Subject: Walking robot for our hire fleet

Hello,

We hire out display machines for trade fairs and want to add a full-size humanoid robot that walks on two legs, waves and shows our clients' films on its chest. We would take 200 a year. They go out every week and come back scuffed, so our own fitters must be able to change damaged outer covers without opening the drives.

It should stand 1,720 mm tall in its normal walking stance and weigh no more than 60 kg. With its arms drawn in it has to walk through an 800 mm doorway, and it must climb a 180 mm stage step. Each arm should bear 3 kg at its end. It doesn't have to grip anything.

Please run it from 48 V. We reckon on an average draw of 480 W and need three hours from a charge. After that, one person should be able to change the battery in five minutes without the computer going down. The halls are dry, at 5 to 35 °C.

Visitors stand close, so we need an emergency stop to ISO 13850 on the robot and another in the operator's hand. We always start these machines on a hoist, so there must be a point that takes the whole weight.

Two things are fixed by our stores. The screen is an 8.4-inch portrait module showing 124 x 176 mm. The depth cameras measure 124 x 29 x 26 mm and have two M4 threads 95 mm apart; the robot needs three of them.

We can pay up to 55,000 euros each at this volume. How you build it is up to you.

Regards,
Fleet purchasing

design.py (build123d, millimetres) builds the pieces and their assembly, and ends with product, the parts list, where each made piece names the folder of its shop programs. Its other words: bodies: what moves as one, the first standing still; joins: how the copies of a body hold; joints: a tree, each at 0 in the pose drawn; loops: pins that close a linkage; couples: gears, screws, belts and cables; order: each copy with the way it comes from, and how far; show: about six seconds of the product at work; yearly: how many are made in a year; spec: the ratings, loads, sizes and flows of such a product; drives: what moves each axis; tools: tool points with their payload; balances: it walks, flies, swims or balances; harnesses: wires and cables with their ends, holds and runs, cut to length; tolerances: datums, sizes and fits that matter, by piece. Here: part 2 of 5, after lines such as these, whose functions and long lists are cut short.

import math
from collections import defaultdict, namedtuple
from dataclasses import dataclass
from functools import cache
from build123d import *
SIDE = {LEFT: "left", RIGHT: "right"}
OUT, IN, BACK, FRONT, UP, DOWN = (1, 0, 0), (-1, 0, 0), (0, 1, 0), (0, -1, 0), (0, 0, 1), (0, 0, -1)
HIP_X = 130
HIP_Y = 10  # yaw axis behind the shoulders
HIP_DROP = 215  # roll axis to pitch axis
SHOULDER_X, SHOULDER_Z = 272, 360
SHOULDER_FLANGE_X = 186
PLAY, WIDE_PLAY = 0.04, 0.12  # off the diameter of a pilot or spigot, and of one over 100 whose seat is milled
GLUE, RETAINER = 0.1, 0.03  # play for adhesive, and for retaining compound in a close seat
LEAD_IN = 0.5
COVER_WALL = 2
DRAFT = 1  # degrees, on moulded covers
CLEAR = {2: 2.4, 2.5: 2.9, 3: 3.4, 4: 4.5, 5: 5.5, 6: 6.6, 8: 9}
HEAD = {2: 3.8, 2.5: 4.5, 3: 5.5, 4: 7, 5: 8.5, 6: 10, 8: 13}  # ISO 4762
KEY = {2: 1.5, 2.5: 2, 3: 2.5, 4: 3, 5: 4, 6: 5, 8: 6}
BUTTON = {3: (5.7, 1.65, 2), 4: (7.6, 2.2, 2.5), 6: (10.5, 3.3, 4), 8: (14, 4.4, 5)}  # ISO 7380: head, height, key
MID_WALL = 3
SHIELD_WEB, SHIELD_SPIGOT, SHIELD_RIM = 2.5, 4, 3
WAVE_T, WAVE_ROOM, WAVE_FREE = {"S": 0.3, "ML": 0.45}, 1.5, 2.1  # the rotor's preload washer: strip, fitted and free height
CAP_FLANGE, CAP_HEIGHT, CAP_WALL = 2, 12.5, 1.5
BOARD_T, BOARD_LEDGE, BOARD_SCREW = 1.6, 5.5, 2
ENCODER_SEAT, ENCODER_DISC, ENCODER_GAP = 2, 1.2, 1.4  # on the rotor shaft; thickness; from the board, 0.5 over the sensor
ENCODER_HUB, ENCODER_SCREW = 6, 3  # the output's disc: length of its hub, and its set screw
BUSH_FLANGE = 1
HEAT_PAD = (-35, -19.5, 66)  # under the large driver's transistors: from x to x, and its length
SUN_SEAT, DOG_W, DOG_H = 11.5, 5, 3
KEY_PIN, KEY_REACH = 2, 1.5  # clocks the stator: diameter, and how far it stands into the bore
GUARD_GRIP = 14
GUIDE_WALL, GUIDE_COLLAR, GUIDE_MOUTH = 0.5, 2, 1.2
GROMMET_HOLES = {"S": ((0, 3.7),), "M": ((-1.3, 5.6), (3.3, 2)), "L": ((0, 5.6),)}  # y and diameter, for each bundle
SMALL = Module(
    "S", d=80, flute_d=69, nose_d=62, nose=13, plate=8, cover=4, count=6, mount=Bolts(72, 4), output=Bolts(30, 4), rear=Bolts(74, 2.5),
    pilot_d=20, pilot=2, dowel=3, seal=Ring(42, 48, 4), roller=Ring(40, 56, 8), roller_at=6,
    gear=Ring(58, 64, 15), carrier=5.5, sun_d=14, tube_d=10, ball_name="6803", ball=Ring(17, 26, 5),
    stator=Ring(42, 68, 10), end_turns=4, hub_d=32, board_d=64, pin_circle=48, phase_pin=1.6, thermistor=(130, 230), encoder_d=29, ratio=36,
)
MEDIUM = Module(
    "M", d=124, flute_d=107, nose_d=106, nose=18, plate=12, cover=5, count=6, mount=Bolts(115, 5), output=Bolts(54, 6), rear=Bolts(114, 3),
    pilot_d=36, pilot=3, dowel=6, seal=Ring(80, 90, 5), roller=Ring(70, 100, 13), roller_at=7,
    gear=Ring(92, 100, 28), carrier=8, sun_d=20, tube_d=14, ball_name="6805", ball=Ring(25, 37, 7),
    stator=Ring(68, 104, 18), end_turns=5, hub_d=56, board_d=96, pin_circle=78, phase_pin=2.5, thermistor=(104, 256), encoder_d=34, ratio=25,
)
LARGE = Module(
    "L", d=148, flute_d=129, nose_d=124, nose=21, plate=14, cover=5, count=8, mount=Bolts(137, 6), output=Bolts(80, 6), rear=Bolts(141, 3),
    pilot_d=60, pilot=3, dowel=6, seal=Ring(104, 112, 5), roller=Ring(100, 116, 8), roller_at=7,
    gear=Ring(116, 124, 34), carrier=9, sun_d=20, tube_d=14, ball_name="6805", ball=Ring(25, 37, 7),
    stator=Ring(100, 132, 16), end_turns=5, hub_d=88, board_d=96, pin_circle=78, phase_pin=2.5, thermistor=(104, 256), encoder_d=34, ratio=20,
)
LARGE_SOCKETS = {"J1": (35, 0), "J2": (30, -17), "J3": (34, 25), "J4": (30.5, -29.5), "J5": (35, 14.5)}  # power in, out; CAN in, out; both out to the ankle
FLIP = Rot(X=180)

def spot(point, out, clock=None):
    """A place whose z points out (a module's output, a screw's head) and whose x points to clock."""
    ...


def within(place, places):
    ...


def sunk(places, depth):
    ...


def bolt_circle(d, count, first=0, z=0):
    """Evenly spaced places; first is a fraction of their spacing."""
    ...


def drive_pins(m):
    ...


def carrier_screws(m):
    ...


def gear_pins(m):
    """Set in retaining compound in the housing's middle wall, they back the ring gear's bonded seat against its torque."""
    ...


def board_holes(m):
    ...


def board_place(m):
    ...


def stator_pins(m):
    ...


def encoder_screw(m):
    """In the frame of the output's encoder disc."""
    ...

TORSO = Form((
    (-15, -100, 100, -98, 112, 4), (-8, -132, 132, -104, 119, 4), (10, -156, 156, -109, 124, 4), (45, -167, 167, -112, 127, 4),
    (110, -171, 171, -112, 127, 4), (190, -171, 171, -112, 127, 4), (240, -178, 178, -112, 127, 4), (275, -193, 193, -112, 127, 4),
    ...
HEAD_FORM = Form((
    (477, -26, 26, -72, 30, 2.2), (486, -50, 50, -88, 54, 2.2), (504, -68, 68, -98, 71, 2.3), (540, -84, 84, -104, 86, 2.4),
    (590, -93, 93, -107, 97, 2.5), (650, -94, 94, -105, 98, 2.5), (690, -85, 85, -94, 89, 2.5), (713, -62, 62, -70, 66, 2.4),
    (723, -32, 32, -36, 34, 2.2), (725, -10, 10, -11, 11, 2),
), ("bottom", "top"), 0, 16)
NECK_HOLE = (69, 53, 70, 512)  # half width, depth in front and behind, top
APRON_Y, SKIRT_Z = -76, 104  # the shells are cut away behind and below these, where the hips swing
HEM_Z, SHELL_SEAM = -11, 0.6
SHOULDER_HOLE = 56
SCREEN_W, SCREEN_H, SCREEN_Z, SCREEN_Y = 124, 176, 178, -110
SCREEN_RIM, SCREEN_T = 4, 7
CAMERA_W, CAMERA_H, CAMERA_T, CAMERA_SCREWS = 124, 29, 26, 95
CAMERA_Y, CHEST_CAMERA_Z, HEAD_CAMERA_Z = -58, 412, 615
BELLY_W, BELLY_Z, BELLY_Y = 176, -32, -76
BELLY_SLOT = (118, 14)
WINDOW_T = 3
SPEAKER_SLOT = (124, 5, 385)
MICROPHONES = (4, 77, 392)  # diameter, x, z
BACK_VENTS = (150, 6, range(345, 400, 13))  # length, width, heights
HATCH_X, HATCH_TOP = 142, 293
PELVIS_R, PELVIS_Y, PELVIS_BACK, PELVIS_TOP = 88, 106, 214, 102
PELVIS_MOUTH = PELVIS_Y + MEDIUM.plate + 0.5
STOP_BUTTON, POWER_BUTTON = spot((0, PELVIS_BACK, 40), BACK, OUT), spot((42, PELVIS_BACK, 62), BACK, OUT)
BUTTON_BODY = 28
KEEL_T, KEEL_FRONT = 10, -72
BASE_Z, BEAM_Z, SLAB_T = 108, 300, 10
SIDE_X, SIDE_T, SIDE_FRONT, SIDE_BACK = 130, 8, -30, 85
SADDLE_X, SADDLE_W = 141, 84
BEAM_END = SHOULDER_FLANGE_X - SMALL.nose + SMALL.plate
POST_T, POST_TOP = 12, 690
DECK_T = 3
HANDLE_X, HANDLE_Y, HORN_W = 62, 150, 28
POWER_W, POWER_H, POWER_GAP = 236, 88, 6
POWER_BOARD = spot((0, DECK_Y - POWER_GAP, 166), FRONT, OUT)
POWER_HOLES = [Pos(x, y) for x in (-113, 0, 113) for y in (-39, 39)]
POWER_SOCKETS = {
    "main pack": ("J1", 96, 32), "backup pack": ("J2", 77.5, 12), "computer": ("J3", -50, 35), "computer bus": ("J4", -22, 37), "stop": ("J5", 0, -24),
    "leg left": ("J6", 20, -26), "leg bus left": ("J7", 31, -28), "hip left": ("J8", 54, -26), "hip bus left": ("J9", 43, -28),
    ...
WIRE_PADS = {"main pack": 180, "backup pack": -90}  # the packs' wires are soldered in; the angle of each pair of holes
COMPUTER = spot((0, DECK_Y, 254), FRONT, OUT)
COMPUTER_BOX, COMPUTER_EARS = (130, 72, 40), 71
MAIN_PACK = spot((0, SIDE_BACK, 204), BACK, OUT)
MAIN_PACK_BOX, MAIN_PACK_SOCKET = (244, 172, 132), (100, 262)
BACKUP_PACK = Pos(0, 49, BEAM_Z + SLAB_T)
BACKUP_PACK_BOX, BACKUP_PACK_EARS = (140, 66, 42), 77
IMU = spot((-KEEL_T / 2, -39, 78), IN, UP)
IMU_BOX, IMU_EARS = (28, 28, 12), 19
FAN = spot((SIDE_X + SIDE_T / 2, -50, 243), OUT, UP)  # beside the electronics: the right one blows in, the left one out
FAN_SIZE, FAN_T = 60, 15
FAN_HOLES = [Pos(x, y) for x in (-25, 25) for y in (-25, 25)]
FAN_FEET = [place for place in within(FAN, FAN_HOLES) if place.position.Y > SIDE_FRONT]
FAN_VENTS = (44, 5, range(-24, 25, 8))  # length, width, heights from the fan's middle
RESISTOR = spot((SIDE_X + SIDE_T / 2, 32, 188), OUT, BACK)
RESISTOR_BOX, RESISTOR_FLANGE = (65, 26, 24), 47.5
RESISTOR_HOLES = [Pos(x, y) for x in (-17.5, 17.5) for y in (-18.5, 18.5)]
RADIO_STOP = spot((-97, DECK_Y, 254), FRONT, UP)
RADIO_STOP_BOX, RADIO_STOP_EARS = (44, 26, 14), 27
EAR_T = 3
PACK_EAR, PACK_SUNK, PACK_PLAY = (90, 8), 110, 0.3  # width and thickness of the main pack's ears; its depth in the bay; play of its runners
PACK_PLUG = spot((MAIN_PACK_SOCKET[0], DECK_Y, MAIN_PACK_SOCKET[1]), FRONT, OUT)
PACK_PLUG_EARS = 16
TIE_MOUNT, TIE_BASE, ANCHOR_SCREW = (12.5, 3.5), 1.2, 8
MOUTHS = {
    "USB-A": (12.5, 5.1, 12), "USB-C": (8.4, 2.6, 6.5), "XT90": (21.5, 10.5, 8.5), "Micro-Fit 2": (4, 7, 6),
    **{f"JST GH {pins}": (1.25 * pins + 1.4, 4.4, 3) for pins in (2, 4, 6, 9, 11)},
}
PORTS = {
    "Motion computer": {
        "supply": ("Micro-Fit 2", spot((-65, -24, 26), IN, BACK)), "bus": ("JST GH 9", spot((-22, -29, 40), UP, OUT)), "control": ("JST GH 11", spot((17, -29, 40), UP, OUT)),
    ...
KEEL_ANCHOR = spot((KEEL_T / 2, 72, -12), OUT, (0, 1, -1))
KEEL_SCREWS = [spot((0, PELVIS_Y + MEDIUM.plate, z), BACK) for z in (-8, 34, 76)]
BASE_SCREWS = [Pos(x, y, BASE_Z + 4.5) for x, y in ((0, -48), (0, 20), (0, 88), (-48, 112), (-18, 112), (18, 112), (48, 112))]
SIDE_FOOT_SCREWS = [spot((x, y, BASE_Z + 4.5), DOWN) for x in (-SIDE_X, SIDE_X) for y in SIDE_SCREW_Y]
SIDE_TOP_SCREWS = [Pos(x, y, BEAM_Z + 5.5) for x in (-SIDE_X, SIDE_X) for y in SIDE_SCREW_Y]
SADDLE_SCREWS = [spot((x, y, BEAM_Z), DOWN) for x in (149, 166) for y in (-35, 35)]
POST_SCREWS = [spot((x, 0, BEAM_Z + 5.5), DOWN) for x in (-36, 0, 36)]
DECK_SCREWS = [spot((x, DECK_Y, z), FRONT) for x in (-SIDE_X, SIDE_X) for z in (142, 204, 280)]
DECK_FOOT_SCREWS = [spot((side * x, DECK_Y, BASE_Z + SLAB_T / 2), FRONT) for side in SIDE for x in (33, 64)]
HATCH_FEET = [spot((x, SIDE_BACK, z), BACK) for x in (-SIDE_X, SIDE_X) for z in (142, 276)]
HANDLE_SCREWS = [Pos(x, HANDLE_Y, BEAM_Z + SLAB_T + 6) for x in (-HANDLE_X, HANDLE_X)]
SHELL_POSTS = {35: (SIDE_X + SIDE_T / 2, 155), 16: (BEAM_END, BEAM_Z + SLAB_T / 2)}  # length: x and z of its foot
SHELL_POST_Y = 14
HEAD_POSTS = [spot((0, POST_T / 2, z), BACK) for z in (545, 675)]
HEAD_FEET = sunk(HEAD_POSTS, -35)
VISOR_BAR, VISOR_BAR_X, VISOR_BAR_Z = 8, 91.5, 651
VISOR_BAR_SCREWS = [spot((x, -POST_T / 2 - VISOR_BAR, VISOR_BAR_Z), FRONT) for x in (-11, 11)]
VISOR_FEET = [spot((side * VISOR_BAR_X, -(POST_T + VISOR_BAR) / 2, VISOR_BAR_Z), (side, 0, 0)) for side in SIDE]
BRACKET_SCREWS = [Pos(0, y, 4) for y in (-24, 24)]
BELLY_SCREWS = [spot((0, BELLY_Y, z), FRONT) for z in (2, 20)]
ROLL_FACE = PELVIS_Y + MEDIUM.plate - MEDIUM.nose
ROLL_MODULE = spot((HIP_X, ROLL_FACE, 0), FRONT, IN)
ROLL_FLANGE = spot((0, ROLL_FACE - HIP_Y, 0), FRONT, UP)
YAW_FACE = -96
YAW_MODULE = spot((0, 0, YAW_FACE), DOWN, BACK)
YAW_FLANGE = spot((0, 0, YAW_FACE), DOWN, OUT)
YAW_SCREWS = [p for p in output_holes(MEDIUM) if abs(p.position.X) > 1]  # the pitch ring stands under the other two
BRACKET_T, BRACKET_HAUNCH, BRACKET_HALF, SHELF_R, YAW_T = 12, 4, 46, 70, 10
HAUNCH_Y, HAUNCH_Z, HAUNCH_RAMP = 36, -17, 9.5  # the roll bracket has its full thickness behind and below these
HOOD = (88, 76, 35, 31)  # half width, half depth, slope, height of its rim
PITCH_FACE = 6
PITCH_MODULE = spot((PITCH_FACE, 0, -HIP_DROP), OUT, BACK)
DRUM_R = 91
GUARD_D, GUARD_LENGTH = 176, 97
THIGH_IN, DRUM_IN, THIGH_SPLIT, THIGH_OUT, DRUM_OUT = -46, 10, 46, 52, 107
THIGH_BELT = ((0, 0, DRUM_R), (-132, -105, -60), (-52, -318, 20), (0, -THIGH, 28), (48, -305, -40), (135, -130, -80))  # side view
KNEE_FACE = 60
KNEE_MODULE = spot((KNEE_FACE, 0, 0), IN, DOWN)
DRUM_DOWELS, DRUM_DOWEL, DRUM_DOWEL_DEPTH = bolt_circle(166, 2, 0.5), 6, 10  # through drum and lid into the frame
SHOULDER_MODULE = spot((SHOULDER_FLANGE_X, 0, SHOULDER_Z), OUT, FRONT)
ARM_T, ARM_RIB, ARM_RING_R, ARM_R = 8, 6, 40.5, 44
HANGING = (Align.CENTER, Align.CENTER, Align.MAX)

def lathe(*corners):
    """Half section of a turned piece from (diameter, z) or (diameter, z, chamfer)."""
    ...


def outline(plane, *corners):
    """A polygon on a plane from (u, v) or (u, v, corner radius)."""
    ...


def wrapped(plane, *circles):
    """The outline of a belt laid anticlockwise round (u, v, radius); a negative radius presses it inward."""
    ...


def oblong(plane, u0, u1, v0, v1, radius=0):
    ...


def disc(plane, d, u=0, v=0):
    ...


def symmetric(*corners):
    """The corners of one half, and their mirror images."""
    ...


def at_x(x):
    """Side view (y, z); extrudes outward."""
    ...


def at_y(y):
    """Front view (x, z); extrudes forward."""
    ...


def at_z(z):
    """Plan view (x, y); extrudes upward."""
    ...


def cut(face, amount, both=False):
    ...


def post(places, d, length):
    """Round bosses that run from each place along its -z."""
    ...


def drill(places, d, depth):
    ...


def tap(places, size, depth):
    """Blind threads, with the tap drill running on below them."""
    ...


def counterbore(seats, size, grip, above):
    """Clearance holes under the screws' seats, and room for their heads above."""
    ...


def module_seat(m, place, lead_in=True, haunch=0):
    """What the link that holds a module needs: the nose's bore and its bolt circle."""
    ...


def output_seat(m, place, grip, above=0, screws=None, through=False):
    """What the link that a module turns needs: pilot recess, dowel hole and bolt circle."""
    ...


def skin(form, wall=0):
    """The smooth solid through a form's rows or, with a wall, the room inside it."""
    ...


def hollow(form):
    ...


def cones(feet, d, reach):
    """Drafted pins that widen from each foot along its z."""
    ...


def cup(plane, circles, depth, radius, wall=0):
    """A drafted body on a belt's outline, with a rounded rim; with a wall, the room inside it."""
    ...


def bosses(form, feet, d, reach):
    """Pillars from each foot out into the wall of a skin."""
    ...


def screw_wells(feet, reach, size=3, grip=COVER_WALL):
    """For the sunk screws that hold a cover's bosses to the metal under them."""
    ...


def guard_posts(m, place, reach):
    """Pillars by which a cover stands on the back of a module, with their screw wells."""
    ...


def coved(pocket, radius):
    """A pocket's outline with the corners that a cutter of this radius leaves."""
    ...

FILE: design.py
def make_encoder_tube(m):
    """Brings the output's angle back to the board. It is bonded in the flange, and its far end runs in the driver cap's bush."""
    with BuildPart() as part:
        with BuildSketch(at_z(-m.length)):
            Circle(m.tube_d / 2)
            Circle(m.tube_d / 2 - 1, mode=Mode.SUBTRACT)
        extrude(amount=m.length + m.pilot - 1)
    return part.part


def make_cable_guide(m):
    """A nylon sleeve that stands still inside the encoder tube and the flange, so that they don't chafe the wires as they turn."""
    with BuildPart() as part:
        with BuildSketch(at_z(m.pilot)):
            Circle(m.guide_d / 2)
            Circle(m.guide_d / 2 - GUIDE_WALL, mode=Mode.SUBTRACT)
        extrude(amount=-m.pilot - m.length - GUIDE_COLLAR)
    return part.part


def make_guide_collar(m):
    """Holds the cable guide on the driver cap, clear of the turning tube, and leads the wires in over a flared mouth."""
    hole, clear, d, end = m.guide_d + GLUE, m.tube_d + 2, m.tube_d + 11, -GUIDE_COLLAR - GUIDE_MOUTH
    mouth = m.guide_d - 2 * GUIDE_WALL
    with BuildPart() as part:
        revolve(lathe((hole, -0.5), (clear, -0.5), (clear, 0), (d, 0), (d, end, 1.5), (mouth, end, 1), (mouth, -GUIDE_COLLAR), (hole, -GUIDE_COLLAR)))
    return part.part


def make_driver_board(m):
    with BuildPart() as part:
        with BuildSketch():
            Circle(m.board_d / 2)
            Circle(m.tube_d / 2 + 1, mode=Mode.SUBTRACT)
            with Locations(*board_holes(m)):
                Circle(BOARD_SCREW / 2 + 0.1, mode=Mode.SUBTRACT)
            for place, d in stator_pins(m):
                with Locations(place):
                    Circle(d / 2 + 0.1, mode=Mode.SUBTRACT)
            if m is not SMALL:
                with Locations(Vector(LARGE_SOCKETS["J5"]) + (1.7, 0)):
                    Circle(1.5, mode=Mode.SUBTRACT)  # peg of the Micro-Fit socket
        extrude(amount=BOARD_T)
    return part.part


# ---------------------------------------------------------------- joint module: bought pieces
def make_ring(bore_d, d, width, edge=0.3):
    """A plain ring standing on z = 0: bearing race, magnet or spacer."""
    with BuildPart() as part:
        revolve(lathe((bore_d, 0, edge), (d, 0, edge), (d, width, edge), (bore_d, width, edge)))
    return part.part


def make_race(size, outer, share=0.5):
    split, middle, rib = size.bore + share * (size.d - size.bore), size.width / 2, size.width / 6
    seat, face = (size.d, split + 0.06) if outer else (size.bore, split)
    with BuildPart() as part:
        revolve(lathe((seat, 0, 0.3), (seat, size.width, 0.3), *([(size.d - 3.5, size.width), (face, size.width - 0.5)] if outer else [(face, size.width)]),
                      (face, middle + rib), (face - 2 * rib, middle), (face, middle - rib), *([(face, 0.5), (size.d - 3.5, 0)] if outer else [(face, 0)])))
    return part.part


def make_wave_washer(m):
    """Three waves about z = 0, drawn at their free height."""
    strip = WAVE_T[m.core]
    rise = (WAVE_FREE - strip) / 2
    rim = lambda d: Edge.make_spline([p.position + (0, 0, rise * math.cos(k * math.pi / 4) - strip / 2) for k, p in enumerate(bolt_circle(d, 24))], periodic=True)
    with BuildPart() as part:
        add(Solid.extrude(Face.make_surface_from_curves(rim(m.ball.d - 0.4), rim(m.ball.d - 5.4)), (0, 0, strip)))
    return part.part


def make_lip_seal(m):
    lip, d, width = m.seal
    with BuildPart() as part:
        revolve(lathe((d, 0, 0.3), (d, width), (lip + 1, width), (lip, 1), (lip + 1.6, 0.5), (lip + 2.6, width - 1), (d - 2, width - 1), (d - 2, 0)))
    return part.part


def make_rotor_encoder(m):
    """Two fine-poled nonius tracks on a steel disc, which face z = 0: their field dies away within 2 mm, so the other encoder doesn't see it."""
    hub, length = m.encoder_bore + 3, m.board_at - ENCODER_GAP - m.encoder_at
    with BuildPart() as part:
        revolve(lathe((m.encoder_bore, 0), (m.encoder_d, 0), (m.encoder_d, ENCODER_DISC), (hub, ENCODER_DISC), (hub, length), (m.encoder_bore, length, 0.3)))
    return part.part


def make_output_encoder(m):
    """The same tracks on a hub with a set screw: it comes off the tube to free the driver or the reducer."""
    hole, hub = m.tube_d + PLAY, m.tube_d + 2 * ENCODER_SCREW
    with BuildPart() as part:
        revolve(lathe((hole, 0, 0.3), (m.encoder_d, 0), (m.encoder_d, ENCODER_DISC), (hub, ENCODER_DISC), (hub, ENCODER_HUB, 0.3), (hole, ENCODER_HUB)))
        drill([encoder_screw(m)], ENCODER_SCREW, ENCODER_SCREW + 1)
    return part.part


def make_tube_bush(m):
    """0.08 tight in the cap."""
    hole, d = m.tube_d + 0.1, m.tube_d + 2.08
    with BuildPart() as part:
        revolve(lathe((hole, BUSH_FLANGE, LEAD_IN), (d + 4, BUSH_FLANGE), (d + 4, 0), (d, 0), (d, -CAP_WALL, 0.3), (hole, -CAP_WALL)))
    return part.part


def make_grommet(m):
    """Wedged into the collar's mouth and 0.08 tight in the guide, it grips the leads."""
    d, end = m.guide_d - 2 * GUIDE_WALL, -GUIDE_COLLAR - GUIDE_MOUTH
    with BuildPart() as part:
        revolve(lathe((0, 1), (d + 0.08, 1, 0.3), (d + 0.08, end + 1), (d + 2, end), (0, end)))
        for y, hole in GROMMET_HOLES[m.tag]:
            drill([Pos(0, y, 1)], hole, 1 - end)
    return part.part


def make_heat_pad():
    """Leads the bridge's heat from the board's underside into the end shield."""
    x0, x1, length = HEAT_PAD
    with BuildPart() as part:
        with BuildSketch():
            add(oblong(at_z(0), x0, x1, -length / 2, length / 2, 1))
            Circle(LARGE.board_d / 2 - BOARD_LEDGE - 0.5, mode=Mode.INTERSECT)
        extrude(amount=SHIELD_WEB - SHIELD_SPIGOT - SHIELD_RIM)
    return part.part


def make_stator(m):
    """Lamination stack with a keyway behind one tooth, coils, and a terminal ring whose pins are soldered into the driver."""
    inner, outer, stack_end, coils = m.stator.bore + 3, m.stator.d - 5, m.stack_at + m.stator.width, 3 * m.count
    with BuildPart() as part:
        revolve(lathe((m.stator.bore, -m.stack_at), (m.stator.d, -m.stack_at, LEAD_IN), (m.stator.d, -stack_end), (m.stator.bore, -stack_end)))
        half = (KEY_PIN + PLAY) / 2
        cut(outline(at_x(m.stator.d / 2 - KEY_REACH - 0.3), *symmetric((half + LEAD_IN, -m.stack_at), (half, -m.stack_at - 1), (half, -stack_end))), 2 * KEY_REACH)
        with BuildSketch(at_z(m.end_turns - m.stack_at)):
            with PolarLocations((inner + outer) / 4, coils):
                Rectangle((outer - inner) / 2, math.pi * inner / coils - 1)
        extrude(amount=1 - m.stator.width - 2 * m.end_turns)
        with BuildSketch(at_z(-stack_end - m.end_turns)):
            Circle(outer / 2 - 2)
            Circle(m.pin_circle / 2 - 2, mode=Mode.SUBTRACT)
        extrude(amount=1)
        for place, d in stator_pins(m):
            post([board_place(m) * place * Pos(Z=BOARD_T + 1)], d, SHIELD_RIM + SHIELD_SPIGOT + BOARD_T + 2)
    return part.part


def make_ring_gear(m):
    """Slides into the housing and is turned until its pins drop in. Its nose backs the roller bearing's outer ring."""
    step = m.nose + 2.2
    nose = [(m.gear.bore, -m.roller_end), (m.gear.d, -m.roller_end, 0.3)] if m.gear.d == m.roller.d else [
        (m.gear.bore, -step - 1.5), (m.roller.d - 3.5, -step - 1.5), (m.roller.d - 3.5, -m.roller_end),
        (m.roller.d - 0.2, -m.roller_end, 0.3), (m.roller.d - 0.2, -step), (m.gear.d, -step, LEAD_IN),
    ]
    with BuildPart() as part:
        revolve(lathe(*nose, (m.gear.d, -m.wall_at, LEAD_IN), (m.gear.bore, -m.wall_at)))
        post(gear_pins(m), m.gear_pin - PLAY, MID_WALL - 1)
        chamfer(part.edges().group_by(Axis.Z)[0], 0.3)
    return part.part


def planet_row(m):
    """Where the output stage's planets begin, and the width of each of the two stages."""
    first = max(m.nose + 4.2, m.gear_at + m.carrier + 0.2)
    return first, (m.wall_at - first - (0.7 if m is SMALL else 3.5)) / 2


def make_sun_gear(m):
    """The first stage's sun: bonded into the rotor shaft, and driven by two dogs."""
    reach, half = m.ball.bore / 2 - 0.4, (DOG_W - GLUE) / 2  # retaining compound takes up the dogs' play
    with BuildPart() as part:
        add(make_ring(m.tube_d + 1, m.sun_d, SUN_SEAT + planet_row(m)[1] + 0.3))
        for side in SIDE:
            extrude(oblong(at_z(SUN_SEAT), side * (m.tube_d / 2 + 1), side * reach, -half, half), 0.2 - DOG_H)
    return part.part


def make_planet_carrier(m):
    """Medium and large: the first planets' carrier bears the second sun, (1 + 84/21) x (1 + 72/18) = 25 and (1 + 84/21) x (1 + 81/27) = 20.
    Small: stepped planets on an idle carrier drive an output ring, (1 + 124/29) / (1 - 124 x 37 / (48 x 112)) = 36."""
    (first, row), rear, ring = planet_row(m), m.wall_at - 0.5, m.gear.bore
    orbit = lambda sun, depth: bolt_circle((ring + sun) / 2, 3, 0, -depth)
    with BuildPart() as part:
        extrude(disc(at_z(-m.gear_at), m.roller.bore - PLAY), -m.carrier)
        extrude(disc(at_z(-m.roller_end), max(m.seal.bore, m.roller.bore + 4)), m.roller_end - m.gear_at - m.carrier)
        post(orbit(m.sun_d, rear - row), (ring - m.sun_d) / 2 - 0.4, row)
        if m is SMALL:
            extrude(disc(at_z(2 - first), ring - 0.6), -row - 2)
            cut(disc(at_z(-m.gear_at - m.carrier), ring - 5), -row - 0.3)
            post(orbit(m.sun_d, first), (ring - m.sun_d) / 2 - 4.6, rear - row - first)
        else:
            second_sun = ring // (m.ratio // 5 - 1)
            post(orbit(second_sun, m.gear_at + 1), 8, first - m.gear_at)
            post(orbit(second_sun, first), (ring - second_sun) / 2 - 0.4, row)
            post([Pos(Z=-first)], second_sun + 1, row + 0.5)
            post([Pos(Z=-first - row - 0.5)], (ring + m.sun_d) / 2 + 10, 2)
            post(orbit(m.sun_d, first + row + 1), 6, 3)
        post(sunk(drive_pins(m), m.gear_at - m.dowel - 1), m.dowel - GLUE, m.dowel + 1)  # retaining compound takes up their play in the flange
        chamfer(part.edges().group_by(Axis.Z)[-1], 0.3)
        drill([Pos(Z=-m.gear_at)], m.tube_d + 1, m.gear.width)
        drill(sunk(carrier_screws(m), m.gear_at - m.dowel - 0.5), m.dowel, m.carrier)
    return part.part


# ---------------------------------------------------------------- standard parts
def hex_socket(z, key, depth):
    extrude(at_z(z) * Face(Wire.make_polygon([p.position for p in bolt_circle(key / math.cos(math.pi / 6), 6)])), -depth, mode=Mode.SUBTRACT)


def make_cap_screw(size, length):
    with BuildPart() as part:
        revolve(lathe((0, size), (HEAD[size], size, size / 10), (HEAD[size], 0), (size, 0), (size, -length, size / 8), (0, -length)))
        hex_socket(size, KEY[size], 0.55 * size)
    return part.part


def make_button_screw(size, length):
    head, height, key = BUTTON[size]
    with BuildPart() as part:
        revolve(lathe((0, height), (0.5 * head, height), (0.82 * head, 0.6 * height), (head, 0.15 * height), (head, 0), (size, 0), (size, -length, size / 8), (0, -length)))
        hex_socket(height, key, 0.6 * height)
    return part.part


def make_tapping_screw(size, length):
    with BuildPart() as part:
        revolve(lathe((0, 2.4), (5.5, 2.4, 1), (5.5, 0), (size, 0), (size, 2.3 - length), (0.6, -length), (0, -length)))
        hex_socket(2.4, 2, 1.3)
    return part.part


def make_set_screw(size, length):
    with BuildPart() as part:
        revolve(lathe((0, 0), (size, 0, size / 10), (size, -length, size / 6), (0, -length)))
        hex_socket(0, size / 2, 0.4 * size)
    return part.part


def make_dowel(d, length):
    with BuildPart() as part:
        revolve(lathe((0, 0), (d, 0, d / 10), (d, length, d / 10), (0, length)))
    return part.part


def make_shoulder_screw(d, length):
    """ISO 7379."""
    head, height, size, thread = {10: (16, 7, 8, 13), 12: (18, 8, 10, 16)}[d]
    with BuildPart() as part:
        revolve(lathe(
            (0, height), (head, height, 0.8), (head, 0), (d - PLAY, 0), (d - PLAY, -length, 0.3),
            (size, -length), (size, -length - thread, 1), (0, -length - thread),
        ))
        hex_socket(height, d / 2, height / 2)
    return part.part


def make_lock_nut(size, flats):
    with BuildPart() as part:
        with BuildSketch():
            RegularPolygon(flats / 2, 6, major_radius=False)
            Circle(size / 2, mode=Mode.SUBTRACT)
        extrude(amount=size / 2)
    return part.part


def make_standoff(length, stud):
    """M3, male and female."""
    with BuildPart() as part:
        with BuildSketch():
            RegularPolygon(2.75, 6, major_radius=False)
        extrude(amount=length)
        post([Location()], 3, stud)
        drill([Pos(Z=length)], 3, min(8, length - 1))
    return part.part


# ---------------------------------------------------------------- trunk frame
def both_sides(places):
    return [*places, *[Pos(X=-2 * p.position.X) * p for p in places]]


def shell_posts(length, y):
    x, z = SHELL_POSTS[length]
    return [spot((side * x, y, z), (side, 0, 0)) for side in SIDE]


def shell_screws(front):
    return [p * Pos(Z=length + COVER_WALL) for length in SHELL_POSTS for p in shell_posts(length, -SHELL_POST_Y if front else SHELL_POST_Y)]


def ears(place, half_span):
    return [place * Pos(x, 0, EAR_T) for x in (-half_span, half_span)]


def camera_bracket(z):
    return spot((0, -POST_T / 2, z), FRONT, OUT)


def make_pelvis_plate():
    back, rear = PELVIS_Y + MEDIUM.plate, at_y(PELVIS_Y + MEDIUM.plate)
    with BuildPart() as part:
        extrude(wrapped(rear, (HIP_X, 0, PELVIS_R), (62, BASE_Z, 0), (-62, BASE_Z, 0), (-HIP_X, 0, PELVIS_R), (0, -75, -50)), MEDIUM.plate)
        for side in SIDE:
            module_seat(MEDIUM, Pos(X=(side - 1) * HIP_X) * ROLL_MODULE)
            inboard = oblong(rear, -HIP_X - 10, HIP_X + 10, -PELVIS_R, PELVIS_R)  # stays full, to take the hip's torque to keel and base plate
            cut(coved(disc(rear, 2 * PELVIS_R - 5, side * HIP_X) - disc(rear, MEDIUM.d + 13, side * HIP_X) - inboard, 8.2), 9.5)
            drill([spot((side * 32, back, 68), BACK)], 36, MEDIUM.plate)  # cable way
            drill([spot((side * 26, back, 20), BACK)], 28, MEDIUM.plate)
        drill(KEEL_SCREWS, CLEAR[5], MEDIUM.plate)
        tap(sunk(BASE_SCREWS[3:], 4.5), 5, 13)
    return part.part


def make_keel():
    """Stiffens the pelvis fore and aft; carries the inertial unit, the belly camera and the leg cables."""
    side = at_x(-KEEL_T / 2)
    with BuildPart() as part:
        extrude(outline(side, (KEEL_FRONT, BASE_Z), (KEEL_FRONT, -10, 4), (PELVIS_Y, -22), (PELVIS_Y, BASE_Z)), KEEL_T)
        for window in ((-54, 6, 4, 44), (20, 84, 0, 44), (-22, 6, 58, 88), (20, 84, 58, 88)):
            cut(oblong(side, *window, 9), KEEL_T)
        tap(sunk(KEEL_SCREWS, MEDIUM.plate), 5, 14)
        tap(sunk(BASE_SCREWS[:3], 4.5), 5, 13)
        tap(sunk(BELLY_SCREWS, KEEL_FRONT - BELLY_Y), 4, 10)
        drill(sunk(ears(IMU, IMU_EARS), EAR_T) + [KEEL_ANCHOR * Pos(Y=ANCHOR_SCREW)], 3, KEEL_T)
    return part.part


def make_base_plate():
    under, edge, back = at_z(BASE_Z), SIDE_X + 6, PELVIS_Y + MEDIUM.plate
    with BuildPart() as part:
        extrude(outline(under, *symmetric((10, -58, 4), (18, SIDE_FRONT, 9), (edge, SIDE_FRONT, 4), (edge, SIDE_BACK + 2, 6), (64, back + 1, 10))), SLAB_T)
        for side in SIDE:
            for y0, y1 in ((-14, 22), (30, 82)):
                cut(oblong(under, side * 12, side * (SIDE_X - 9), y0, y1, 11), SLAB_T)
        counterbore(BASE_SCREWS, 5, 4.5, SLAB_T)
        counterbore(SIDE_FOOT_SCREWS, 4, SLAB_T, 4.5)
        tap(sunk(DECK_FOOT_SCREWS, DECK_T), 4, 10)
    return part.part


def make_side_plate():
    side, foot, outer = at_x(SIDE_X - SIDE_T / 2), BASE_Z + SLAB_T, lambda places: [p for p in places if p.position.X > 0]
    with BuildPart() as part:
        extrude(oblong(side, SIDE_FRONT, SIDE_BACK, foot, BEAM_Z), SIDE_T)
        cut(oblong(side, -14, 69, 213, 282, 9), SIDE_T)
        cut(oblong(side, 22, 69, 136, 163, 9), SIDE_T)
        drill(FAN_FEET + within(RESISTOR, RESISTOR_HOLES), 4, SIDE_T)
        drill([shell_posts(35, y)[0] for y in (-SHELL_POST_Y, SHELL_POST_Y)], 3, SIDE_T)
        tap(outer(sunk(SIDE_FOOT_SCREWS + SIDE_TOP_SCREWS, 5.5)), 4, 12)
        tap(outer(sunk(DECK_SCREWS, DECK_T) + sunk(ears(MAIN_PACK, SIDE_X), EAR_T)), 4, 10)
        tap(outer(HATCH_FEET), 3, 8)
    return part.part


def make_shoulder_beam():
    """Two horns reach out through the back shell to the hoist handle."""
    under, half, edge = at_z(BEAM_Z), SADDLE_W / 2, SIDE_X + 6
    outer, inner, tip = HANDLE_X + HORN_W / 2, HANDLE_X - HORN_W / 2, HANDLE_Y + 8
    horn = (outer, SIDE_BACK, 9), (outer, tip, 4), (inner, tip, 4), (inner, SIDE_BACK, 9)
    with BuildPart() as part:
        extrude(outline(under, *symmetric((BEAM_END, -half, 3), (BEAM_END, half, 3), (edge, half, 11), (edge, SIDE_BACK, 4), *horn)), SLAB_T)
        for side in SIDE:
            cut(oblong(under, side * 50, side * 120, -32, 40, 11), SLAB_T)
        cut(oblong(under, -44, 44, 18, 74, 11), SLAB_T)
        counterbore(SIDE_TOP_SCREWS, 4, SLAB_T, 4.5)
        counterbore(POST_SCREWS, 5, SLAB_T, 5.5)
        drill(both_sides(SADDLE_SCREWS), CLEAR[5], SLAB_T)
        drill(sunk(ears(BACKUP_PACK, BACKUP_PACK_EARS), EAR_T), 4, SLAB_T)
        drill(sunk(HANDLE_SCREWS, 6), 6, SLAB_T)
        tap(shell_posts(16, -SHELL_POST_Y) + shell_posts(16, SHELL_POST_Y), 3, 8)
    return part.part


def make_shoulder_saddle():
    half, foot, shoulder = SADDLE_W / 2, BEAM_Z + SLAB_T, SHOULDER_FLANGE_X - SMALL.nose
    with BuildPart() as part:
        extrude(wrapped(at_x(shoulder), (half, foot, 0), (0, SHOULDER_Z, ARM_RING_R), (-half, foot, 0)), SMALL.plate)
        cradle = oblong(at_x(SADDLE_X), 1.5 - half, half - 1.5, foot, foot + 28) - disc(at_x(SADDLE_X), SMALL.d + 1, 0, SHOULDER_Z)
        extrude(cradle, shoulder - SADDLE_X)
        module_seat(SMALL, SHOULDER_MODULE)
        tap(sunk(SADDLE_SCREWS, SLAB_T), 5, 12)
    return part.part


def make_neck_post():
    rear, foot = at_y(POST_T / 2), BEAM_Z + SLAB_T
    with BuildPart() as part:
        extrude(outline(rear, *symmetric((44, foot), (44, foot + 22, 6), (22, foot + 60, 30), (20, POST_TOP, 6))), POST_T)
        for z0, z1 in ((336, 378), (398, 426), (446, 488), (496, 538), (552, 581), (601, 629)):
            cut(oblong(rear, -13, 13, z0, z1, 9), POST_T)
        tap(sunk(POST_SCREWS, 4.5), 5, 13)
        for z in (CHEST_CAMERA_Z, HEAD_CAMERA_Z):
            drill(sunk(within(camera_bracket(z), BRACKET_SCREWS), 4), 4, POST_T)
        drill(HEAD_POSTS + sunk(VISOR_BAR_SCREWS, VISOR_BAR), 3, POST_T)
    return part.part


def make_visor_bar():
    with BuildPart() as part:
        extrude(oblong(at_y(-POST_T / 2), -VISOR_BAR_X, VISOR_BAR_X, VISOR_BAR_Z - VISOR_BAR / 2, VISOR_BAR_Z + VISOR_BAR / 2), VISOR_BAR)
        drill(VISOR_BAR_SCREWS, CLEAR[3], VISOR_BAR)
        tap(VISOR_FEET, 3, 8)
    return part.part


def make_hoist_handle():
    half = HANDLE_X + HORN_W / 2
    with BuildPart() as part:
        extrude(oblong(at_z(BEAM_Z + SLAB_T), -half, half, HANDLE_Y - 8, HANDLE_Y + 8, 4), 12)
        counterbore(HANDLE_SCREWS, 6, 6, 6)
    return part.part

def make_deck():
    """Also the shear web that takes the hips' torque from the base plate up into the side plates."""
    (x, z), (low, high) = MAIN_PACK_SOCKET, (FAN.position.Z + side * (FAN_SIZE / 2 + 0.5) for side in (-1, 1))
    notch = (SIDE_X + 7, low, 1), (SIDE_X + 3, low, 1), (SIDE_X + 3, high, 1), (SIDE_X + 7, high, 1)  # for the fan
    with BuildPart() as part:
        extrude(outline(at_y(SIDE_FRONT), *symmetric((26, BASE_Z + SLAB_T + 1, 1), (26, BASE_Z - 1, 2), (SIDE_X + 7, BASE_Z - 1, 4), *notch, (SIDE_X + 7, BEAM_Z - 1, 4))), DECK_T)
        cut(oblong(at_y(SIDE_FRONT), -52, 52, 232, 274, 10), DECK_T)
        cut(oblong(at_y(SIDE_FRONT), x - 10.8, x + 10.8, z - 5.3, z + 5.3, 1), DECK_T)
        for side in SIDE:
            cut(oblong(at_y(SIDE_FRONT), side * 14, side * 100, 138, 194, 10), DECK_T)
        drill(DECK_SCREWS + DECK_FOOT_SCREWS, CLEAR[4], DECK_T)
        units = ears(COMPUTER, COMPUTER_EARS) + ears(PACK_PLUG, PACK_PLUG_EARS) + ears(RADIO_STOP, RADIO_STOP_EARS)
        drill(sunk(within(POWER_BOARD, POWER_HOLES), POWER_GAP) + sunk(units, EAR_T), 3, DECK_T)
    return part.part


def make_power_board():
    with BuildPart() as part:
        with BuildSketch():
            Rectangle(POWER_W, POWER_H)
            with Locations(*POWER_HOLES):
                Circle(1.6, mode=Mode.SUBTRACT)
            with Locations(*[Pos(POWER_SOCKETS[use][1:]) * Rot(Z=angle) for use, angle in WIRE_PADS.items()]):
                with GridLocations(14, 0, 2, 1):
                    Circle(2.2, mode=Mode.SUBTRACT)
        extrude(amount=BOARD_T)
    return part.part


def make_camera_bracket():
    reach = -CAMERA_Y - POST_T / 2
    with BuildPart() as part:
        extrude(oblong(at_z(0), -16, 16, -31, 31, 6), 4)
        extrude(outline(at_y(10), *symmetric((16, 4), (36, reach - 4))) - outline(at_y(10), *symmetric((13, 4), (33, reach - 4))), 20)
        extrude(oblong(at_z(reach - 4), -55, 55, -10, 10, 5), 4)
        drill(BRACKET_SCREWS + [Pos(side * CAMERA_SCREWS / 2, 0, reach) for side in SIDE], CLEAR[4], 4)
    return part.part


# ---------------------------------------------------------------- trunk and head skins
def slot(plane, length, width, v, u=0):
    return wrapped(plane, (u - (length - width) / 2, v, width / 2), (u + (length - width) / 2, v, width / 2))


def screen_outline(y, margin, radius):
    return oblong(at_y(y), -SCREEN_W / 2 - margin, SCREEN_W / 2 + margin, SCREEN_Z - SCREEN_H / 2 - margin, SCREEN_Z + SCREEN_H / 2 + margin, radius)


def side_trims():
    """Cut through both shells from the side: room for the hips, and the shoulder holes."""
    side = at_x(-SHOULDER_X)
    hips = outline(side, (APRON_Y, -40), (140, -40), (140, SKIRT_Z), (APRON_Y, SKIRT_Z, 50))
    return [Solid.extrude(face, (2 * SHOULDER_X, 0, 0)) for face in (hips, disc(side, SHOULDER_HOLE, 0, SHOULDER_Z))]


def chest_trims():
    front = at_y(-40)
    ports = [disc(front, MICROPHONES[0], side * MICROPHONES[1], MICROPHONES[2]) for side in SIDE]
    return [screen_outline(-40, 2.1, 3.1), slot(front, CAMERA_W + 3, CAMERA_H + 3, CHEST_CAMERA_Z), slot(front, *SPEAKER_SLOT), *ports]


def fan_vents():
    (length, width, heights), (_, y, z) = FAN_VENTS, FAN.position
    return [Solid.extrude(slot(at_x(side * SIDE_X), length, width, z + height, y + 6), (side * 80, 0, 0)) for side in SIDE for height in heights]


def back_trims():
    rear, (length, width, heights) = at_y(140), BACK_VENTS
    legs = [oblong(rear, x - HORN_W / 2 - 1.5, x + HORN_W / 2 + 1.5, BEAM_Z - 1.5, BEAM_Z + SLAB_T + 1.5, 2) for x in (-HANDLE_X, HANDLE_X)]
    return [oblong(rear, -HATCH_X, HATCH_X, 60, HATCH_TOP, 10), *legs, *[slot(rear, length, width, z) for z in heights]]


def make_torso_shell(front):
    with BuildPart() as part:
        add(hollow(TORSO))
        split(bisect_by=at_y(-SHELL_SEAM / 2 if front else SHELL_SEAM / 2), keep=Keep.TOP if front else Keep.BOTTOM)
        add(side_trims(), mode=Mode.SUBTRACT)
        cut(chest_trims() if front else back_trims(), 100)
        if front:
            split(bisect_by=at_z(HEM_Z))
            add(fan_vents(), mode=Mode.SUBTRACT)
        drill(sunk(shell_screws(front), -3), CLEAR[3], 10)
    return part.part


def make_hatch():
    with BuildPart() as part:
        add(hollow(TORSO))
        extrude(oblong(at_y(140), 0.8 - HATCH_X, HATCH_X - 0.8, SKIRT_Z, HATCH_TOP - 0.8, 9.2), 100, mode=Mode.INTERSECT)
        bosses(TORSO, HATCH_FEET, 11, 45)
        screw_wells(HATCH_FEET, 45)
        cut([slot(at_y(140), 70, 5, z, x) for x in (-45, 45) for z in (128, 139, 150)], 30)
    return part.part


def make_screen_bezel():
    """Its rim stands in the chest's window, and the screen lies in it from behind."""
    with BuildPart() as part:
        extrude(screen_outline(SCREEN_Y + SCREEN_T + 3, SCREEN_RIM + 6, 6), 20)
        add(skin(TORSO, COVER_WALL + GLUE), mode=Mode.INTERSECT)
        extrude(screen_outline(SCREEN_Y + 3, 2, 3), 5.5)
        cut(screen_outline(SCREEN_Y + SCREEN_T + 3, SCREEN_RIM + 0.3, 0), SCREEN_T)
        cut(screen_outline(SCREEN_Y + 3, 0, 1.5), 10)
    return part.part


def make_belly_housing():
    half, front = BELLY_W / 2, BELLY_Y - CAMERA_T - 4
    with BuildPart() as part:
        extrude(outline(at_z(BELLY_Z - 17), *symmetric((half, front, 16), (half, KEEL_FRONT, 3))), 36)
        fillet(part.faces().sort_by(Axis.Z)[0].edges(), 2.5)
        extrude(oblong(at_y(KEEL_FRONT + 12), -13, 13, BELLY_Z - 12, 28, 4), KEEL_FRONT + 12 - BELLY_Y)
        cut(oblong(at_y(KEEL_FRONT + 12), -KEEL_T / 2 - 0.3, KEEL_T / 2 + 0.3, -12, 28), 12)  # straddles the keel
        cut(outline(at_z(BELLY_Z - 15), *symmetric((half - 3, front + WINDOW_T, 13), (half - 3, BELLY_Y, 1))), 34)
        cut(slot(at_y(front + WINDOW_T), BELLY_SLOT[0] + GLUE, BELLY_SLOT[1] + GLUE, BELLY_Z), WINDOW_T)
        drill(BELLY_SCREWS + [spot((side * CAMERA_SCREWS / 2, BELLY_Y, BELLY_Z), FRONT) for side in SIDE], CLEAR[4], 4)
    return part.part


def make_pane(length, width, thickness):
    with BuildPart() as part:
        with BuildSketch():
            SlotOverall(length, width)
        extrude(amount=thickness)
    return part.part


def pelvis_body(wall=0):
    r = MEDIUM.d / 2 + 6
    circles = (HIP_X, 0, r), (45, PELVIS_TOP - 30, 30), (-45, PELVIS_TOP - 30, 30), (-HIP_X, 0, r), (0, -100, -70)
    return cup(Plane((0, PELVIS_MOUTH, 0), IN, BACK), circles, PELVIS_BACK - PELVIS_MOUTH, 8, wall)


def make_pelvis_cover():
    """Hides both roll modules and their plugs, and holds the stop and power buttons."""
    with BuildPart() as part:
        add(pelvis_body())
        add(pelvis_body(COVER_WALL), mode=Mode.SUBTRACT)
        for module in both_sides([ROLL_MODULE]):
            guard_posts(MEDIUM, module, PELVIS_BACK - ROLL_FACE - MEDIUM.back_at - 1.8)
        for x in (-19, 19):  # ribs take the blow on the stop button
            rib = outline(at_z(-60), (x - 0.7, PELVIS_BACK), (x - 0.45, PELVIS_BACK - 21), (x + 0.45, PELVIS_BACK - 21), (x + 0.7, PELVIS_BACK))
            add(Solid.extrude(rib, (0, 0, 180)) & pelvis_body(0.75 * COVER_WALL))
        drill([STOP_BUTTON, POWER_BUTTON], 16.3, COVER_WALL)  # IEC 60947-5-1 panel hole, 16 mm
        cut([slot(at_y(PELVIS_BACK), 70, 5, z, x) for x in (-HIP_X, HIP_X) for z in range(-30, 31, 12)], COVER_WALL)
    return part.part


def neck_hole(front):
    half_width, ahead, behind, top = NECK_HOLE
    return Solid.extrude(at_z(top) * Face(Wire([Edge.make_ellipse(half_width, ahead if front else behind)])), (0, 0, -80))


def make_head_shell():
    with BuildPart() as part:
        add(hollow(HEAD_FORM))
        split(bisect_by=at_y(0), keep=Keep.BOTTOM)
        add(neck_hole(False), mode=Mode.SUBTRACT)
        bosses(HEAD_FORM, HEAD_FEET, 10, 60)
        screw_wells(HEAD_FEET, 60)
    return part.part


def make_visor(screw_holes=True):
    """Tinted; the head camera looks through it."""
    chin = lambda wall: Plane(Pos(0, -45, HEAD_FORM.rows[0][0] + wall) * Rot(X=-DRAFT))
    with BuildPart() as part:
        add(skin(HEAD_FORM).split(chin(0), Keep.TOP))
        add(skin(HEAD_FORM, COVER_WALL).split(chin(COVER_WALL), Keep.TOP), mode=Mode.SUBTRACT)
        split(bisect_by=at_y(0), keep=Keep.TOP)
        add(neck_hole(True), mode=Mode.SUBTRACT)
        if screw_holes:
            drill(sunk(VISOR_FEET, -5), CLEAR[3], 8)
    return part.part


# ---------------------------------------------------------------- bought electrics
def sockets(unit):
    for kind, place in PORTS[unit].values():
        with Locations(place):
            Box(*MOUTHS[kind], align=HANGING, mode=Mode.SUBTRACT)


def make_unit(unit, box, half_span, size, fins=0):
    """A cased unit with a mounting ear at each end: backup pack, computer, radio stop or inertial unit."""
    length, width, height = box
    with BuildPart() as part:
        extrude(oblong(at_z(0), -length / 2, length / 2, -width / 2, width / 2, 4), height)
        chamfer(part.faces().sort_by(Axis.Z)[-1].edges(), 1.5)
        extrude(oblong(at_z(0), -half_span - size - 1, half_span + size + 1, -8, 8, 3), EAR_T)
        drill(ears(Location(), half_span), CLEAR[size], EAR_T)
        sockets(unit)
        for kind, place in PORTS[unit].values():
            if kind == "XT90":  # its two contacts, 11 apart
                post([place * Pos(X=5.5 * side) for side in SIDE], 8, MOUTHS[kind][2])
        if fins:
            with BuildSketch(at_z(height)):
                with GridLocations(0, 7, 1, fins):
                    Rectangle(length, 4)
            extrude(amount=-5, mode=Mode.SUBTRACT)
    return part.part


def make_main_pack():
    """Slides in on the base plate. Tapered runners centre it between the side plates, its socket floats behind a funnel, and two hands draw it out by the grips."""
    (length, width, height), (ear_w, ear_t), bay = MAIN_PACK_BOX, PACK_EAR, SIDE_X - SIDE_T / 2 - PACK_PLAY
    back, (kind, socket) = height - PACK_SUNK, PORTS["Main pack"]["out"]
    with BuildPart() as part:
        extrude(oblong(at_z(-PACK_SUNK), -length / 2, length / 2, -width / 2, width / 2, 4), height)
        chamfer(part.faces().filter_by(Axis.Z).edges(), 1.5)
        extrude(oblong(at_z(0), -SIDE_X - 6, SIDE_X + 6, -ear_w / 2, ear_w / 2, 3), ear_t)
        for y in (-width / 2 + 12, width / 2 - 4):
            extrude(outline(at_y(y), *symmetric((length / 2 - 1, 2 - PACK_SUNK), (bay, 22 - PACK_SUNK), (bay, 0))), 8)
        for side in SIDE:
            cut(oblong(at_z(back), side * 70, side * 96, -45, 45, 6), -20)
            cut(oblong(at_z(back - 4), side * 70, side * 110, -45, 45, 6), -16)
        drill([Pos(side * SIDE_X, 0, ear_t) for side in SIDE], CLEAR[4], ear_t)
        sockets("Main pack")
        with BuildSketch(socket):
            Rectangle(MOUTHS[kind][0] + 3, MOUTHS[kind][1] + 3)
        extrude(amount=-1.6, taper=45, mode=Mode.SUBTRACT)
    return part.part


def make_brake_resistor():
    """Wound in an aluminium case, which sheds its heat into the side plate and holds a thermostat."""
    length, width, height = RESISTOR_BOX
    with BuildPart() as part:
        extrude(outline(at_x(-length / 2), *symmetric((RESISTOR_FLANGE / 2, 0), (RESISTOR_FLANGE / 2, EAR_T), (width / 2, EAR_T), (width / 2, height, 6))), length)
        drill(sunk(RESISTOR_HOLES, -EAR_T), CLEAR[4], EAR_T)
    return part.part


def make_camera():
    with BuildPart() as part:
        extrude(slot(at_z(0), CAMERA_W, CAMERA_H, 0), CAMERA_T)
        drill([Pos(x, 0, CAMERA_T) for x in (-47.5, -12, 12, 47.5)], 11, 1)
        drill([Pos(side * CAMERA_SCREWS / 2, 0) * FLIP for side in SIDE], 4, 8)
        sockets("Depth camera")
    return part.part


def make_screen():
    with BuildPart() as part:
        Box(SCREEN_W + 2 * SCREEN_RIM, SCREEN_H + 2 * SCREEN_RIM, SCREEN_T, align=HANGING)
        with BuildSketch():
            RectangleRounded(SCREEN_W - 0.6, SCREEN_H - 0.6, 1.5)
        extrude(amount=5)
        sockets("Screen")
    return part.part


def make_pack_plug():
    """XT90 with a panel flange: the main pack slides onto it."""
    with BuildPart() as part:
        extrude(slot(at_z(0), 41, 14, 0), EAR_T)
        extrude(oblong(at_z(-16), -10.5, 10.5, -5, 5, 1), 21)
        drill(ears(Location(), PACK_PLUG_EARS), CLEAR[3], EAR_T)
    return part.part


def make_tie_mount(screwed=False):
    """The cable lies along x, and the tie passes under the bridge."""
    size, height = TIE_MOUNT
    with BuildPart() as part:
        extrude(oblong(at_z(0), -4, 4, -4, ANCHOR_SCREW + 4, 1.5) if screwed else oblong(at_z(0), -size / 2, size / 2, -size / 2, size / 2, 1.5), TIE_BASE)
        extrude(oblong(at_y(2), -3.5, 3.5, TIE_BASE, height) - oblong(at_y(2), -1.8, 1.8, TIE_BASE, height - 1), 4)
        if screwed:
            drill([Pos(0, ANCHOR_SCREW, TIE_BASE)], CLEAR[3], TIE_BASE)
    return part.part


def make_fan():
    with BuildPart() as part:
        with BuildSketch():
            RectangleRounded(FAN_SIZE, FAN_SIZE, 4)
            Circle(FAN_SIZE / 2 - 1.5, mode=Mode.SUBTRACT)
            Circle(12)
        extrude(amount=FAN_T)
        with PolarLocations(20, 7):
            with Locations((0, 0, FAN_T / 2)):
                Box(18, 1, 13, rotation=(35, 0, 0))
        drill(sunk(FAN_HOLES, -FAN_T), CLEAR[4], FAN_T)
    return part.part


def make_button(mushroom):
    head = [(0, 20), (30, 20, 3), (30, 11, 1), (14, 9)] if mushroom else [(0, 5), (14, 5, 0.5)]
    with BuildPart() as part:
        revolve(lathe(*head, (14, 4), (22, 4, 1), (22, 0), (16, 0), (16, -BUTTON_BODY, 1), (0, -BUTTON_BODY)))
    return part.part


# ---------------------------------------------------------------- hip
def make_roll_bracket():
    """An angle: its upright is bolted to the roll flange, and its shelf holds the yaw module. It is thicker round the corner, which the hip's pitch torque bends, and past the first two screws on either leg."""
    back, top, half = ROLL_FACE - HIP_Y, YAW_FACE + MEDIUM.nose, BRACKET_HALF
    under, inner = top - MEDIUM.plate, back - BRACKET_T
    with BuildPart() as part:
        heel = (HAUNCH_Y - HAUNCH_RAMP, under, 10.5), (HAUNCH_Y, under - BRACKET_HAUNCH, 6), (back, under - BRACKET_HAUNCH, 16)
        haunch = (inner, HAUNCH_Z + HAUNCH_RAMP, 10.5), (inner - BRACKET_HAUNCH, HAUNCH_Z, 6), (inner - BRACKET_HAUNCH, top, 10.5)
        extrude(outline(at_x(0), (-SHELF_R, under), *heel, (back, 40), (inner, 40), *haunch, (-SHELF_R, top)), 90, both=True)
        plan = wrapped(at_z(under - BRACKET_HAUNCH), (0, 0, SHELF_R), (30, 4, 50), (half + 20, 72, -20), (half, back, 0), (-half, back, 0), (-half - 20, 72, -20), (-30, 4, 50))
        extrude(plan, 140, mode=Mode.INTERSECT)
        shoulders = oblong(at_y(back), -60, 60, -28, 50) - wrapped(at_y(back), (half, -28, 0), (0, 0, 37), (-half, -28, 0))
        cut(shoulders, BRACKET_T + BRACKET_HAUNCH)
        drill([Pos(side * 72, 0, top) for side in SIDE], 8, MEDIUM.plate)
        output_seat(MEDIUM, ROLL_FLANGE, BRACKET_T + BRACKET_HAUNCH, through=True)
        module_seat(MEDIUM, YAW_MODULE, lead_in=False, haunch=BRACKET_HAUNCH)
    return part.part


def hood_plane(depth):
    return Plane(Pos(Z=-1 - depth) * Rot(X=HOOD[2]))


def hood_body(wall=0):
    half_width, half_depth, slope, _ = HOOD
    r, roof = MEDIUM.d / 2 + 3.5, YAW_FACE + MEDIUM.back_at + GUARD_GRIP - wall
    with BuildPart() as body:
        for z, flare in ((-100, 1.5 - wall), (70, -1.5 - wall)):
            with BuildSketch(at_z(z)):
                Ellipse(half_width + flare, half_depth + flare)
        loft()
        split(bisect_by=hood_plane(wall / math.cos(math.radians(slope))), keep=Keep.BOTTOM)
        extrude(disc(at_z(roof - 80), 2 * (r + 1.4 - wall)), 80, taper=DRAFT)
        add(cones([Pos(Z=roof)], 2 * (r - 1.5 + wall), 70), mode=Mode.SUBTRACT)
    return body.part


def hood_notch():
    """For the roll bracket and the plugs."""
    return Solid.make_loft([oblong(at_z(z), -40 - flare, 40 + flare, 42 - flare, 100, 6).outer_wire() for z, flare in ((-10, 0), (70, 4))], ruled=True)


def hood_window():
    return Solid.extrude(oblong(at_y(-40), -30, 22, -34, -12, 6), (0, -100, 0))


def make_hip_hood():
    """A sloping collar round the yaw module, with a roof over its driver and an air window in front."""
    with BuildPart() as part:
        add(hood_body())
        add(hood_body(COVER_WALL), mode=Mode.SUBTRACT)
        split(bisect_by=hood_plane(HOOD[3]), keep=Keep.TOP)
        add([hood_notch(), hood_window()], mode=Mode.SUBTRACT)
        drill([Rot(Z=angle) * Pos(76, 0, 40) for angle in (-24, 0, 24, 156, 180, 204)], 6, 70)
        guard_posts(MEDIUM, YAW_MODULE, GUARD_GRIP)
    return part.part


def make_yaw_bracket():
    """Hangs on the yaw flange; its ring holds the hip pitch module."""
    inner, under = at_x(PITCH_FACE - LARGE.nose), YAW_FACE - YAW_T
    with BuildPart() as part:
        extrude(disc(at_z(under), 72), YAW_T)
        ring = disc(inner, 2 * DRUM_R - 2, 0, -HIP_DROP) + oblong(inner, -32, 32, under - 30, under)
        extrude(ring - [disc(inner, 26, side * 34, under - 13) + oblong(inner, side * 34, side * 60, under - 26, under) for side in SIDE], LARGE.plate)
        groove = disc(inner, 2 * DRUM_R - 7, 0, -HIP_DROP) - disc(inner, LARGE.d, 0, -HIP_DROP) - oblong(inner, -48, 48, -HIP_DROP, under)
        cut(coved(groove, 6.2), LARGE.plate - 2.5)
        output_seat(MEDIUM, YAW_FLANGE, YAW_T, screws=YAW_SCREWS)
        module_seat(LARGE, PITCH_MODULE)
    return part.part


def guard_body(wall=0):
    r, mouth, end = GUARD_D / 2 - wall, -LARGE.nose - 0.5, wall - LARGE.nose - GUARD_LENGTH
    crown = [(GUARD_D / 2 - inset - wall / 2, end + z, 3) for inset, z in ((13, 9), (24, 7), (29, 0))]
    return Solid.revolve(outline(Plane.XZ, (0, mouth), (r, mouth), (r - 1.3, end + 21 - wall / 2, 10 - wall), *crown, (0, end)), 360, Axis.Z)


def guard_slot():
    """The cable's way in or out."""
    return Solid.extrude(slot(at_x(LARGE.d / 2), 56, 14, -LARGE.board_at - 4), (50, 0, 0))


def make_drum_guard():
    """Black shroud of a large module: guards its plugs and leads air over its fins. Drawn in the module's frame."""
    end = -LARGE.nose - GUARD_LENGTH
    with BuildPart() as part:
        add(guard_body())
        add([guard_body(COVER_WALL), guard_slot()], mode=Mode.SUBTRACT)
        guard_posts(LARGE, Location(), -end - LARGE.back_at - 9.5)
        with BuildSketch(at_z(end)):
            with PolarLocations(42, 12):
                SlotOverall(20, 4)
        extrude(amount=COVER_WALL, mode=Mode.SUBTRACT)
    return part.part


# ---------------------------------------------------------------- thigh and knee
def thigh_outline(x, inset=0):
    return wrapped(at_x(x), *[(y, z, r - inset) for y, z, r in THIGH_BELT])


def drum_dowels():
    """On the frame's open face."""
    return [KNEE_MODULE * place * Pos(Z=KNEE_FACE - THIGH_SPLIT) * FLIP for place in DRUM_DOWELS]
